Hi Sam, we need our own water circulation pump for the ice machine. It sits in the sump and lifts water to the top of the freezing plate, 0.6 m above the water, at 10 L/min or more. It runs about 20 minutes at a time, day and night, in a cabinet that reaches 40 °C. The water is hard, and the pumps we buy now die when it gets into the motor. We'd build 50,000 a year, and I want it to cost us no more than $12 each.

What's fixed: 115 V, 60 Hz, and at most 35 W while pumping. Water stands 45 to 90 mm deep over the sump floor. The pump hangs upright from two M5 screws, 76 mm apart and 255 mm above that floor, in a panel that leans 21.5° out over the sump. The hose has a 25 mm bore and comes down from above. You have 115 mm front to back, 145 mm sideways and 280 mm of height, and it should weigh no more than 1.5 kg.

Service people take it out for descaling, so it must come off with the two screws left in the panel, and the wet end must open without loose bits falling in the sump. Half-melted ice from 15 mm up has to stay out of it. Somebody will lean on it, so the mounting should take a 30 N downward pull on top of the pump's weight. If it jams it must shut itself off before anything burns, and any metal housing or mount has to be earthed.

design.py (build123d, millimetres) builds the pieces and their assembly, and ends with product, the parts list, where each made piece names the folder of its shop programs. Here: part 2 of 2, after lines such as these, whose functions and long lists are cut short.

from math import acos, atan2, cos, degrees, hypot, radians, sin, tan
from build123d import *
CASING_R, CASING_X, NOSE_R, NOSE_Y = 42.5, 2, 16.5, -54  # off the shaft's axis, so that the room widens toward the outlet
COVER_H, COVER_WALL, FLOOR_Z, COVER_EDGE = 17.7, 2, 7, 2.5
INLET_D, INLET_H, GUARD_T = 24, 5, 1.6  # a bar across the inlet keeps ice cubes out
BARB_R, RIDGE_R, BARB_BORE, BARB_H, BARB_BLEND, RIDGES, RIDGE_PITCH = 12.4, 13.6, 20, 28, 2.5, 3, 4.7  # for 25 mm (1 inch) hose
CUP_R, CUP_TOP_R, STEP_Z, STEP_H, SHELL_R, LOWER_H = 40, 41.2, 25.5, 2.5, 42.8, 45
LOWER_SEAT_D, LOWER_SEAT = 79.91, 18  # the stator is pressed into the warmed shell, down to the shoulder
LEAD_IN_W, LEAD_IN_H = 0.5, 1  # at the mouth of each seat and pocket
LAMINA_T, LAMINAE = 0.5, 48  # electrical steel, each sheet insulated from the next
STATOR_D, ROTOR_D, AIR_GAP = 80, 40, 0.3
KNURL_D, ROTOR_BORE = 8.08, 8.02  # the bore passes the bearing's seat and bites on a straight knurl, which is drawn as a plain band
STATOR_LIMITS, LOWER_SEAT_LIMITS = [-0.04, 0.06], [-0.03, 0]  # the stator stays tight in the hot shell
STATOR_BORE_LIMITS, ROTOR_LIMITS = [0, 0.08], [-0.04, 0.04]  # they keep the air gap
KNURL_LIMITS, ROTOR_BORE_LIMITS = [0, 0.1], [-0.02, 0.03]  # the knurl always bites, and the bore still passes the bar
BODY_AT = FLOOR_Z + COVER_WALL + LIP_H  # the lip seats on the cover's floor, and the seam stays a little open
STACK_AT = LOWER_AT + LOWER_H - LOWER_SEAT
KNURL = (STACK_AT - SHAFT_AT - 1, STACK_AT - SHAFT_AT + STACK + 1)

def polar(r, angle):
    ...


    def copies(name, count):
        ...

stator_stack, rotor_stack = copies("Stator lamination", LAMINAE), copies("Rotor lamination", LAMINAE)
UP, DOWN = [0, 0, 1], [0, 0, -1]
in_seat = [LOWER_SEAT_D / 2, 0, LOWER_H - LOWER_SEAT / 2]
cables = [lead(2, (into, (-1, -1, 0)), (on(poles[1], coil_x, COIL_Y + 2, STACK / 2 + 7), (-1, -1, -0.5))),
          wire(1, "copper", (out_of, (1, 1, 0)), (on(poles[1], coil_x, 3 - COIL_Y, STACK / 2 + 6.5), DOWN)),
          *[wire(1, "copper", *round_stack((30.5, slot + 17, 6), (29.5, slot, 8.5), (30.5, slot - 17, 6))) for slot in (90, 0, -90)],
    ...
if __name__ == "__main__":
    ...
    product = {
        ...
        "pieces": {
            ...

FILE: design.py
            "Lock washer": {"bought": "spring lock washer DIN 127 M4", "material": "stainless steel 304", "finish": "stainless steel", "grams": 0.2},
            "Impeller washer": {"bought": "DIN137 M3", "finish": "stainless steel"},
            "Shell screw": {"bought": "ISO7045 M4x16", "finish": "stainless steel"},
            "Body screw": {"bought": "ISO7045 M4x30 A2 with locking patch", "finish": "stainless steel"},
            "Impeller screw": {"bought": "ISO7045 M3x8 A2 with locking patch", "finish": "stainless steel"},
            "Earth screw": {"bought": "ISO7045 M4x35", "finish": "stainless steel"},
            "Earth terminal": {"bought": "crimp ring terminal DIN 46234 4-1", "material": "brass C260", "finish": "tin", "grams": 0.6},
            # Grommet, plug and earth terminal come on the lead, as one cord set, which is laid in from above
            "Grommet": {"bought": "slide-in strain relief grommet, moulded on the lead as its cord grip", "material": "PA6 V0", "finish": "black plastic", "grams": 0.8},
            "Plug": {"bought": "three-pole plug, 4.2 mm pitch, 250 V", "material": "PA6 V0", "finish": "white plastic", "grams": 3},
        },
        "bodies": {"frame": ["Lower shell-1"],
                   "rotor": ["Shaft-1", "Impeller-1", "Impeller washer-1", "Impeller screw-1", "Slinger-1", "Rotor cage-1", *rotor_stack,
                             *copies("Bearing inner ring", 2), *copies("Retaining clip", 2)]},
        "joins": [["Cover-1", "Pump body-1", "snap"], ["Slinger-1", "Shaft-1", "press"], ["Impeller-1", "Shaft-1", "press"],
                  *[[copy, "Pump body-1", "press"] for copy in copies("Sleeve", 3)],
                  *[[ring, "Shaft-1", "press"] for ring in copies("Bearing inner ring", 2)],  # a light transition fit on the h6 bar, drawn at the plain size
                  *[[lamination, "Lower shell-1", "press"] for lamination in stator_stack[:int((LOWER_SEAT - LEAD_IN_H) / LAMINA_T)]],
                  *[[lamination, "Shaft-1", "press"] for lamination in rotor_stack],
                  *[["Rotor cage-1", lamination, "overmould"] for lamination in rotor_stack],
                  *[[f"Field coil-{k % 4 + 1}", f"Coil former-{k + 1}", "linked"] for k in range(8)],
                  ["Thermal protector-1", "Field coil-2", "glue"], ["Splice-1", "Field coil-3", "glue"]],  # laced to the coils and set in their varnish
        "joints": [{"name": "spin", "type": "hinge", "on": "frame", "moves": "rotor", "at": [0, 0, STACK_AT], "axis": DOWN}],
        "cables": cables,
        "order": [
            {"put": ["Lower shell-1"]},
            {"group": "stator", "steps": [
                {"put": stator_stack[:1]},
                *[{"put": [lamination], "from": UP, "travel": 5} for lamination in stator_stack[1:]],
                {"put": copies("Stack rivet", 2), "from": UP, "travel": 30},
                {"put": copies("Shading ring", 4), "from": DOWN, "travel": 35},
                {"put": copies("Coil former", 8)[:4], "from": UP, "travel": 20},
                {"put": copies("Coil former", 8)[4:], "from": DOWN, "travel": 20},
                {"put": copies("Field coil", 4), "in_place": "wound"},
                {"put": ["Thermal protector-1", "Splice-1"], "from": UP, "travel": 25}]},
            {"put": ["Wave washer-1"], "from": UP, "travel": 45},
            {"put": ["@stator"], "from": UP, "travel": 40},  # a guide pin in the earth boss sets its angle
            {"group": "armature", "steps": [
                {"group": "core", "steps": [
                    {"put": rotor_stack[:1]},
                    *[{"put": [lamination], "from": UP, "travel": 5} for lamination in rotor_stack[1:]],
                    {"put": ["Rotor cage-1"], "from": UP, "travel": 35}]},  # cast in place through the stack
                {"put": ["Shaft-1"]},
                {"put": ["@core"], "from": UP, "travel": 45},
                {"put": copies("Retaining clip", 2), "from": [-1, 0, 0], "travel": 15},
                {"put": ["Bearing inner ring-1", "Bearing outer ring-1"], "from": DOWN, "travel": 120},
                {"put": ["Bearing inner ring-2", "Bearing outer ring-2"], "from": UP, "travel": 15}]},
            {"put": ["@armature"], "from": UP, "travel": 170},
            {"put": ["Grommet-1", "Earth terminal-1"], "from": UP, "travel": 20},
            {"put": ["Lock washer-5"], "from": UP, "travel": 20},
            {"put": ["Earth screw-1"], "from": UP, "travel": 50},
            {"put": ["Upper shell-1"], "from": UP, "travel": 30},
            {"put": copies("Lock washer", 4), "from": UP, "travel": 20},
            {"put": copies("Shell screw", 4), "from": UP, "travel": 35},
            {"put": ["Slinger-1"], "from": DOWN, "travel": 100},
            {"put": ["Bracket-1"], "from": [-1, 0, 0], "travel": 60},
            {"group": "stand", "steps": [{"put": ["Pump body-1"]}, {"put": copies("Sleeve", 3), "from": UP, "travel": 25}]},
            {"put": ["@stand"], "from": DOWN, "travel": 110},
            *[{"put": [screw], "path": [[0, 0, -35], [*polar(50, 120 * k), 0]]} for k, screw in enumerate(copies("Body screw", 3))],
            {"put": ["Impeller-1"], "from": DOWN, "travel": 40},
            {"put": ["Impeller washer-1"], "from": DOWN, "travel": 25},
            {"put": ["Impeller screw-1"], "from": DOWN, "travel": 30},
            {"put": ["Cover-1"], "from": DOWN, "travel": 15},
            {"put": ["Plug-1"], "from": [0, 1, 0], "travel": 20}],  # it comes with the lead
        "tolerances": {
            "Stator lamination": {"features": [{"at": [STATOR_D / 2, 0, LAMINA_T / 2], "size": STATOR_LIMITS},
                                               {"at": [ROTOR_D / 2 + AIR_GAP, 0, LAMINA_T / 2], "size": STATOR_BORE_LIMITS}]},
            "Rotor lamination": {"features": [{"at": [ROTOR_D / 2, 0, LAMINA_T / 2], "size": ROTOR_LIMITS},
                                              {"at": [ROTOR_BORE / 2, 0, LAMINA_T / 2], "size": ROTOR_BORE_LIMITS}]},
            "Lower shell": {"datums": [[SHELL_R - 1, 0, LOWER_H], in_seat], "features": [{"at": in_seat, "size": LOWER_SEAT_LIMITS}]},
            "Shaft": {"features": [{"at": [KNURL_D / 2, 0, sum(KNURL) / 2], "size": KNURL_LIMITS}]}},
        "show": [{"move": {"spin": 2160}, "seconds": 6, "steady": True}],
        "stands": False, "mounted": ["Bracket-1"], "part_of": "ice machine",
        "carries": [{"on": ["Pump body-1"], "newtons": 30}],
        "spec": {"size": [101, 127, 249], "volts": 115, "watts": 28,
                 "loads": [{"joint": "spin", "newton_metres": 0.04}, {"in": "Cover-1", "bar": 0.09}],
                 "flows": [{"of": "water", "bar": 0.09, "in": [0, INLET_D / 4, FLOOR_Z], "out": [0, NOSE_Y, BODY_AT + BARB_H - 2], "bore": 10}]},
    }
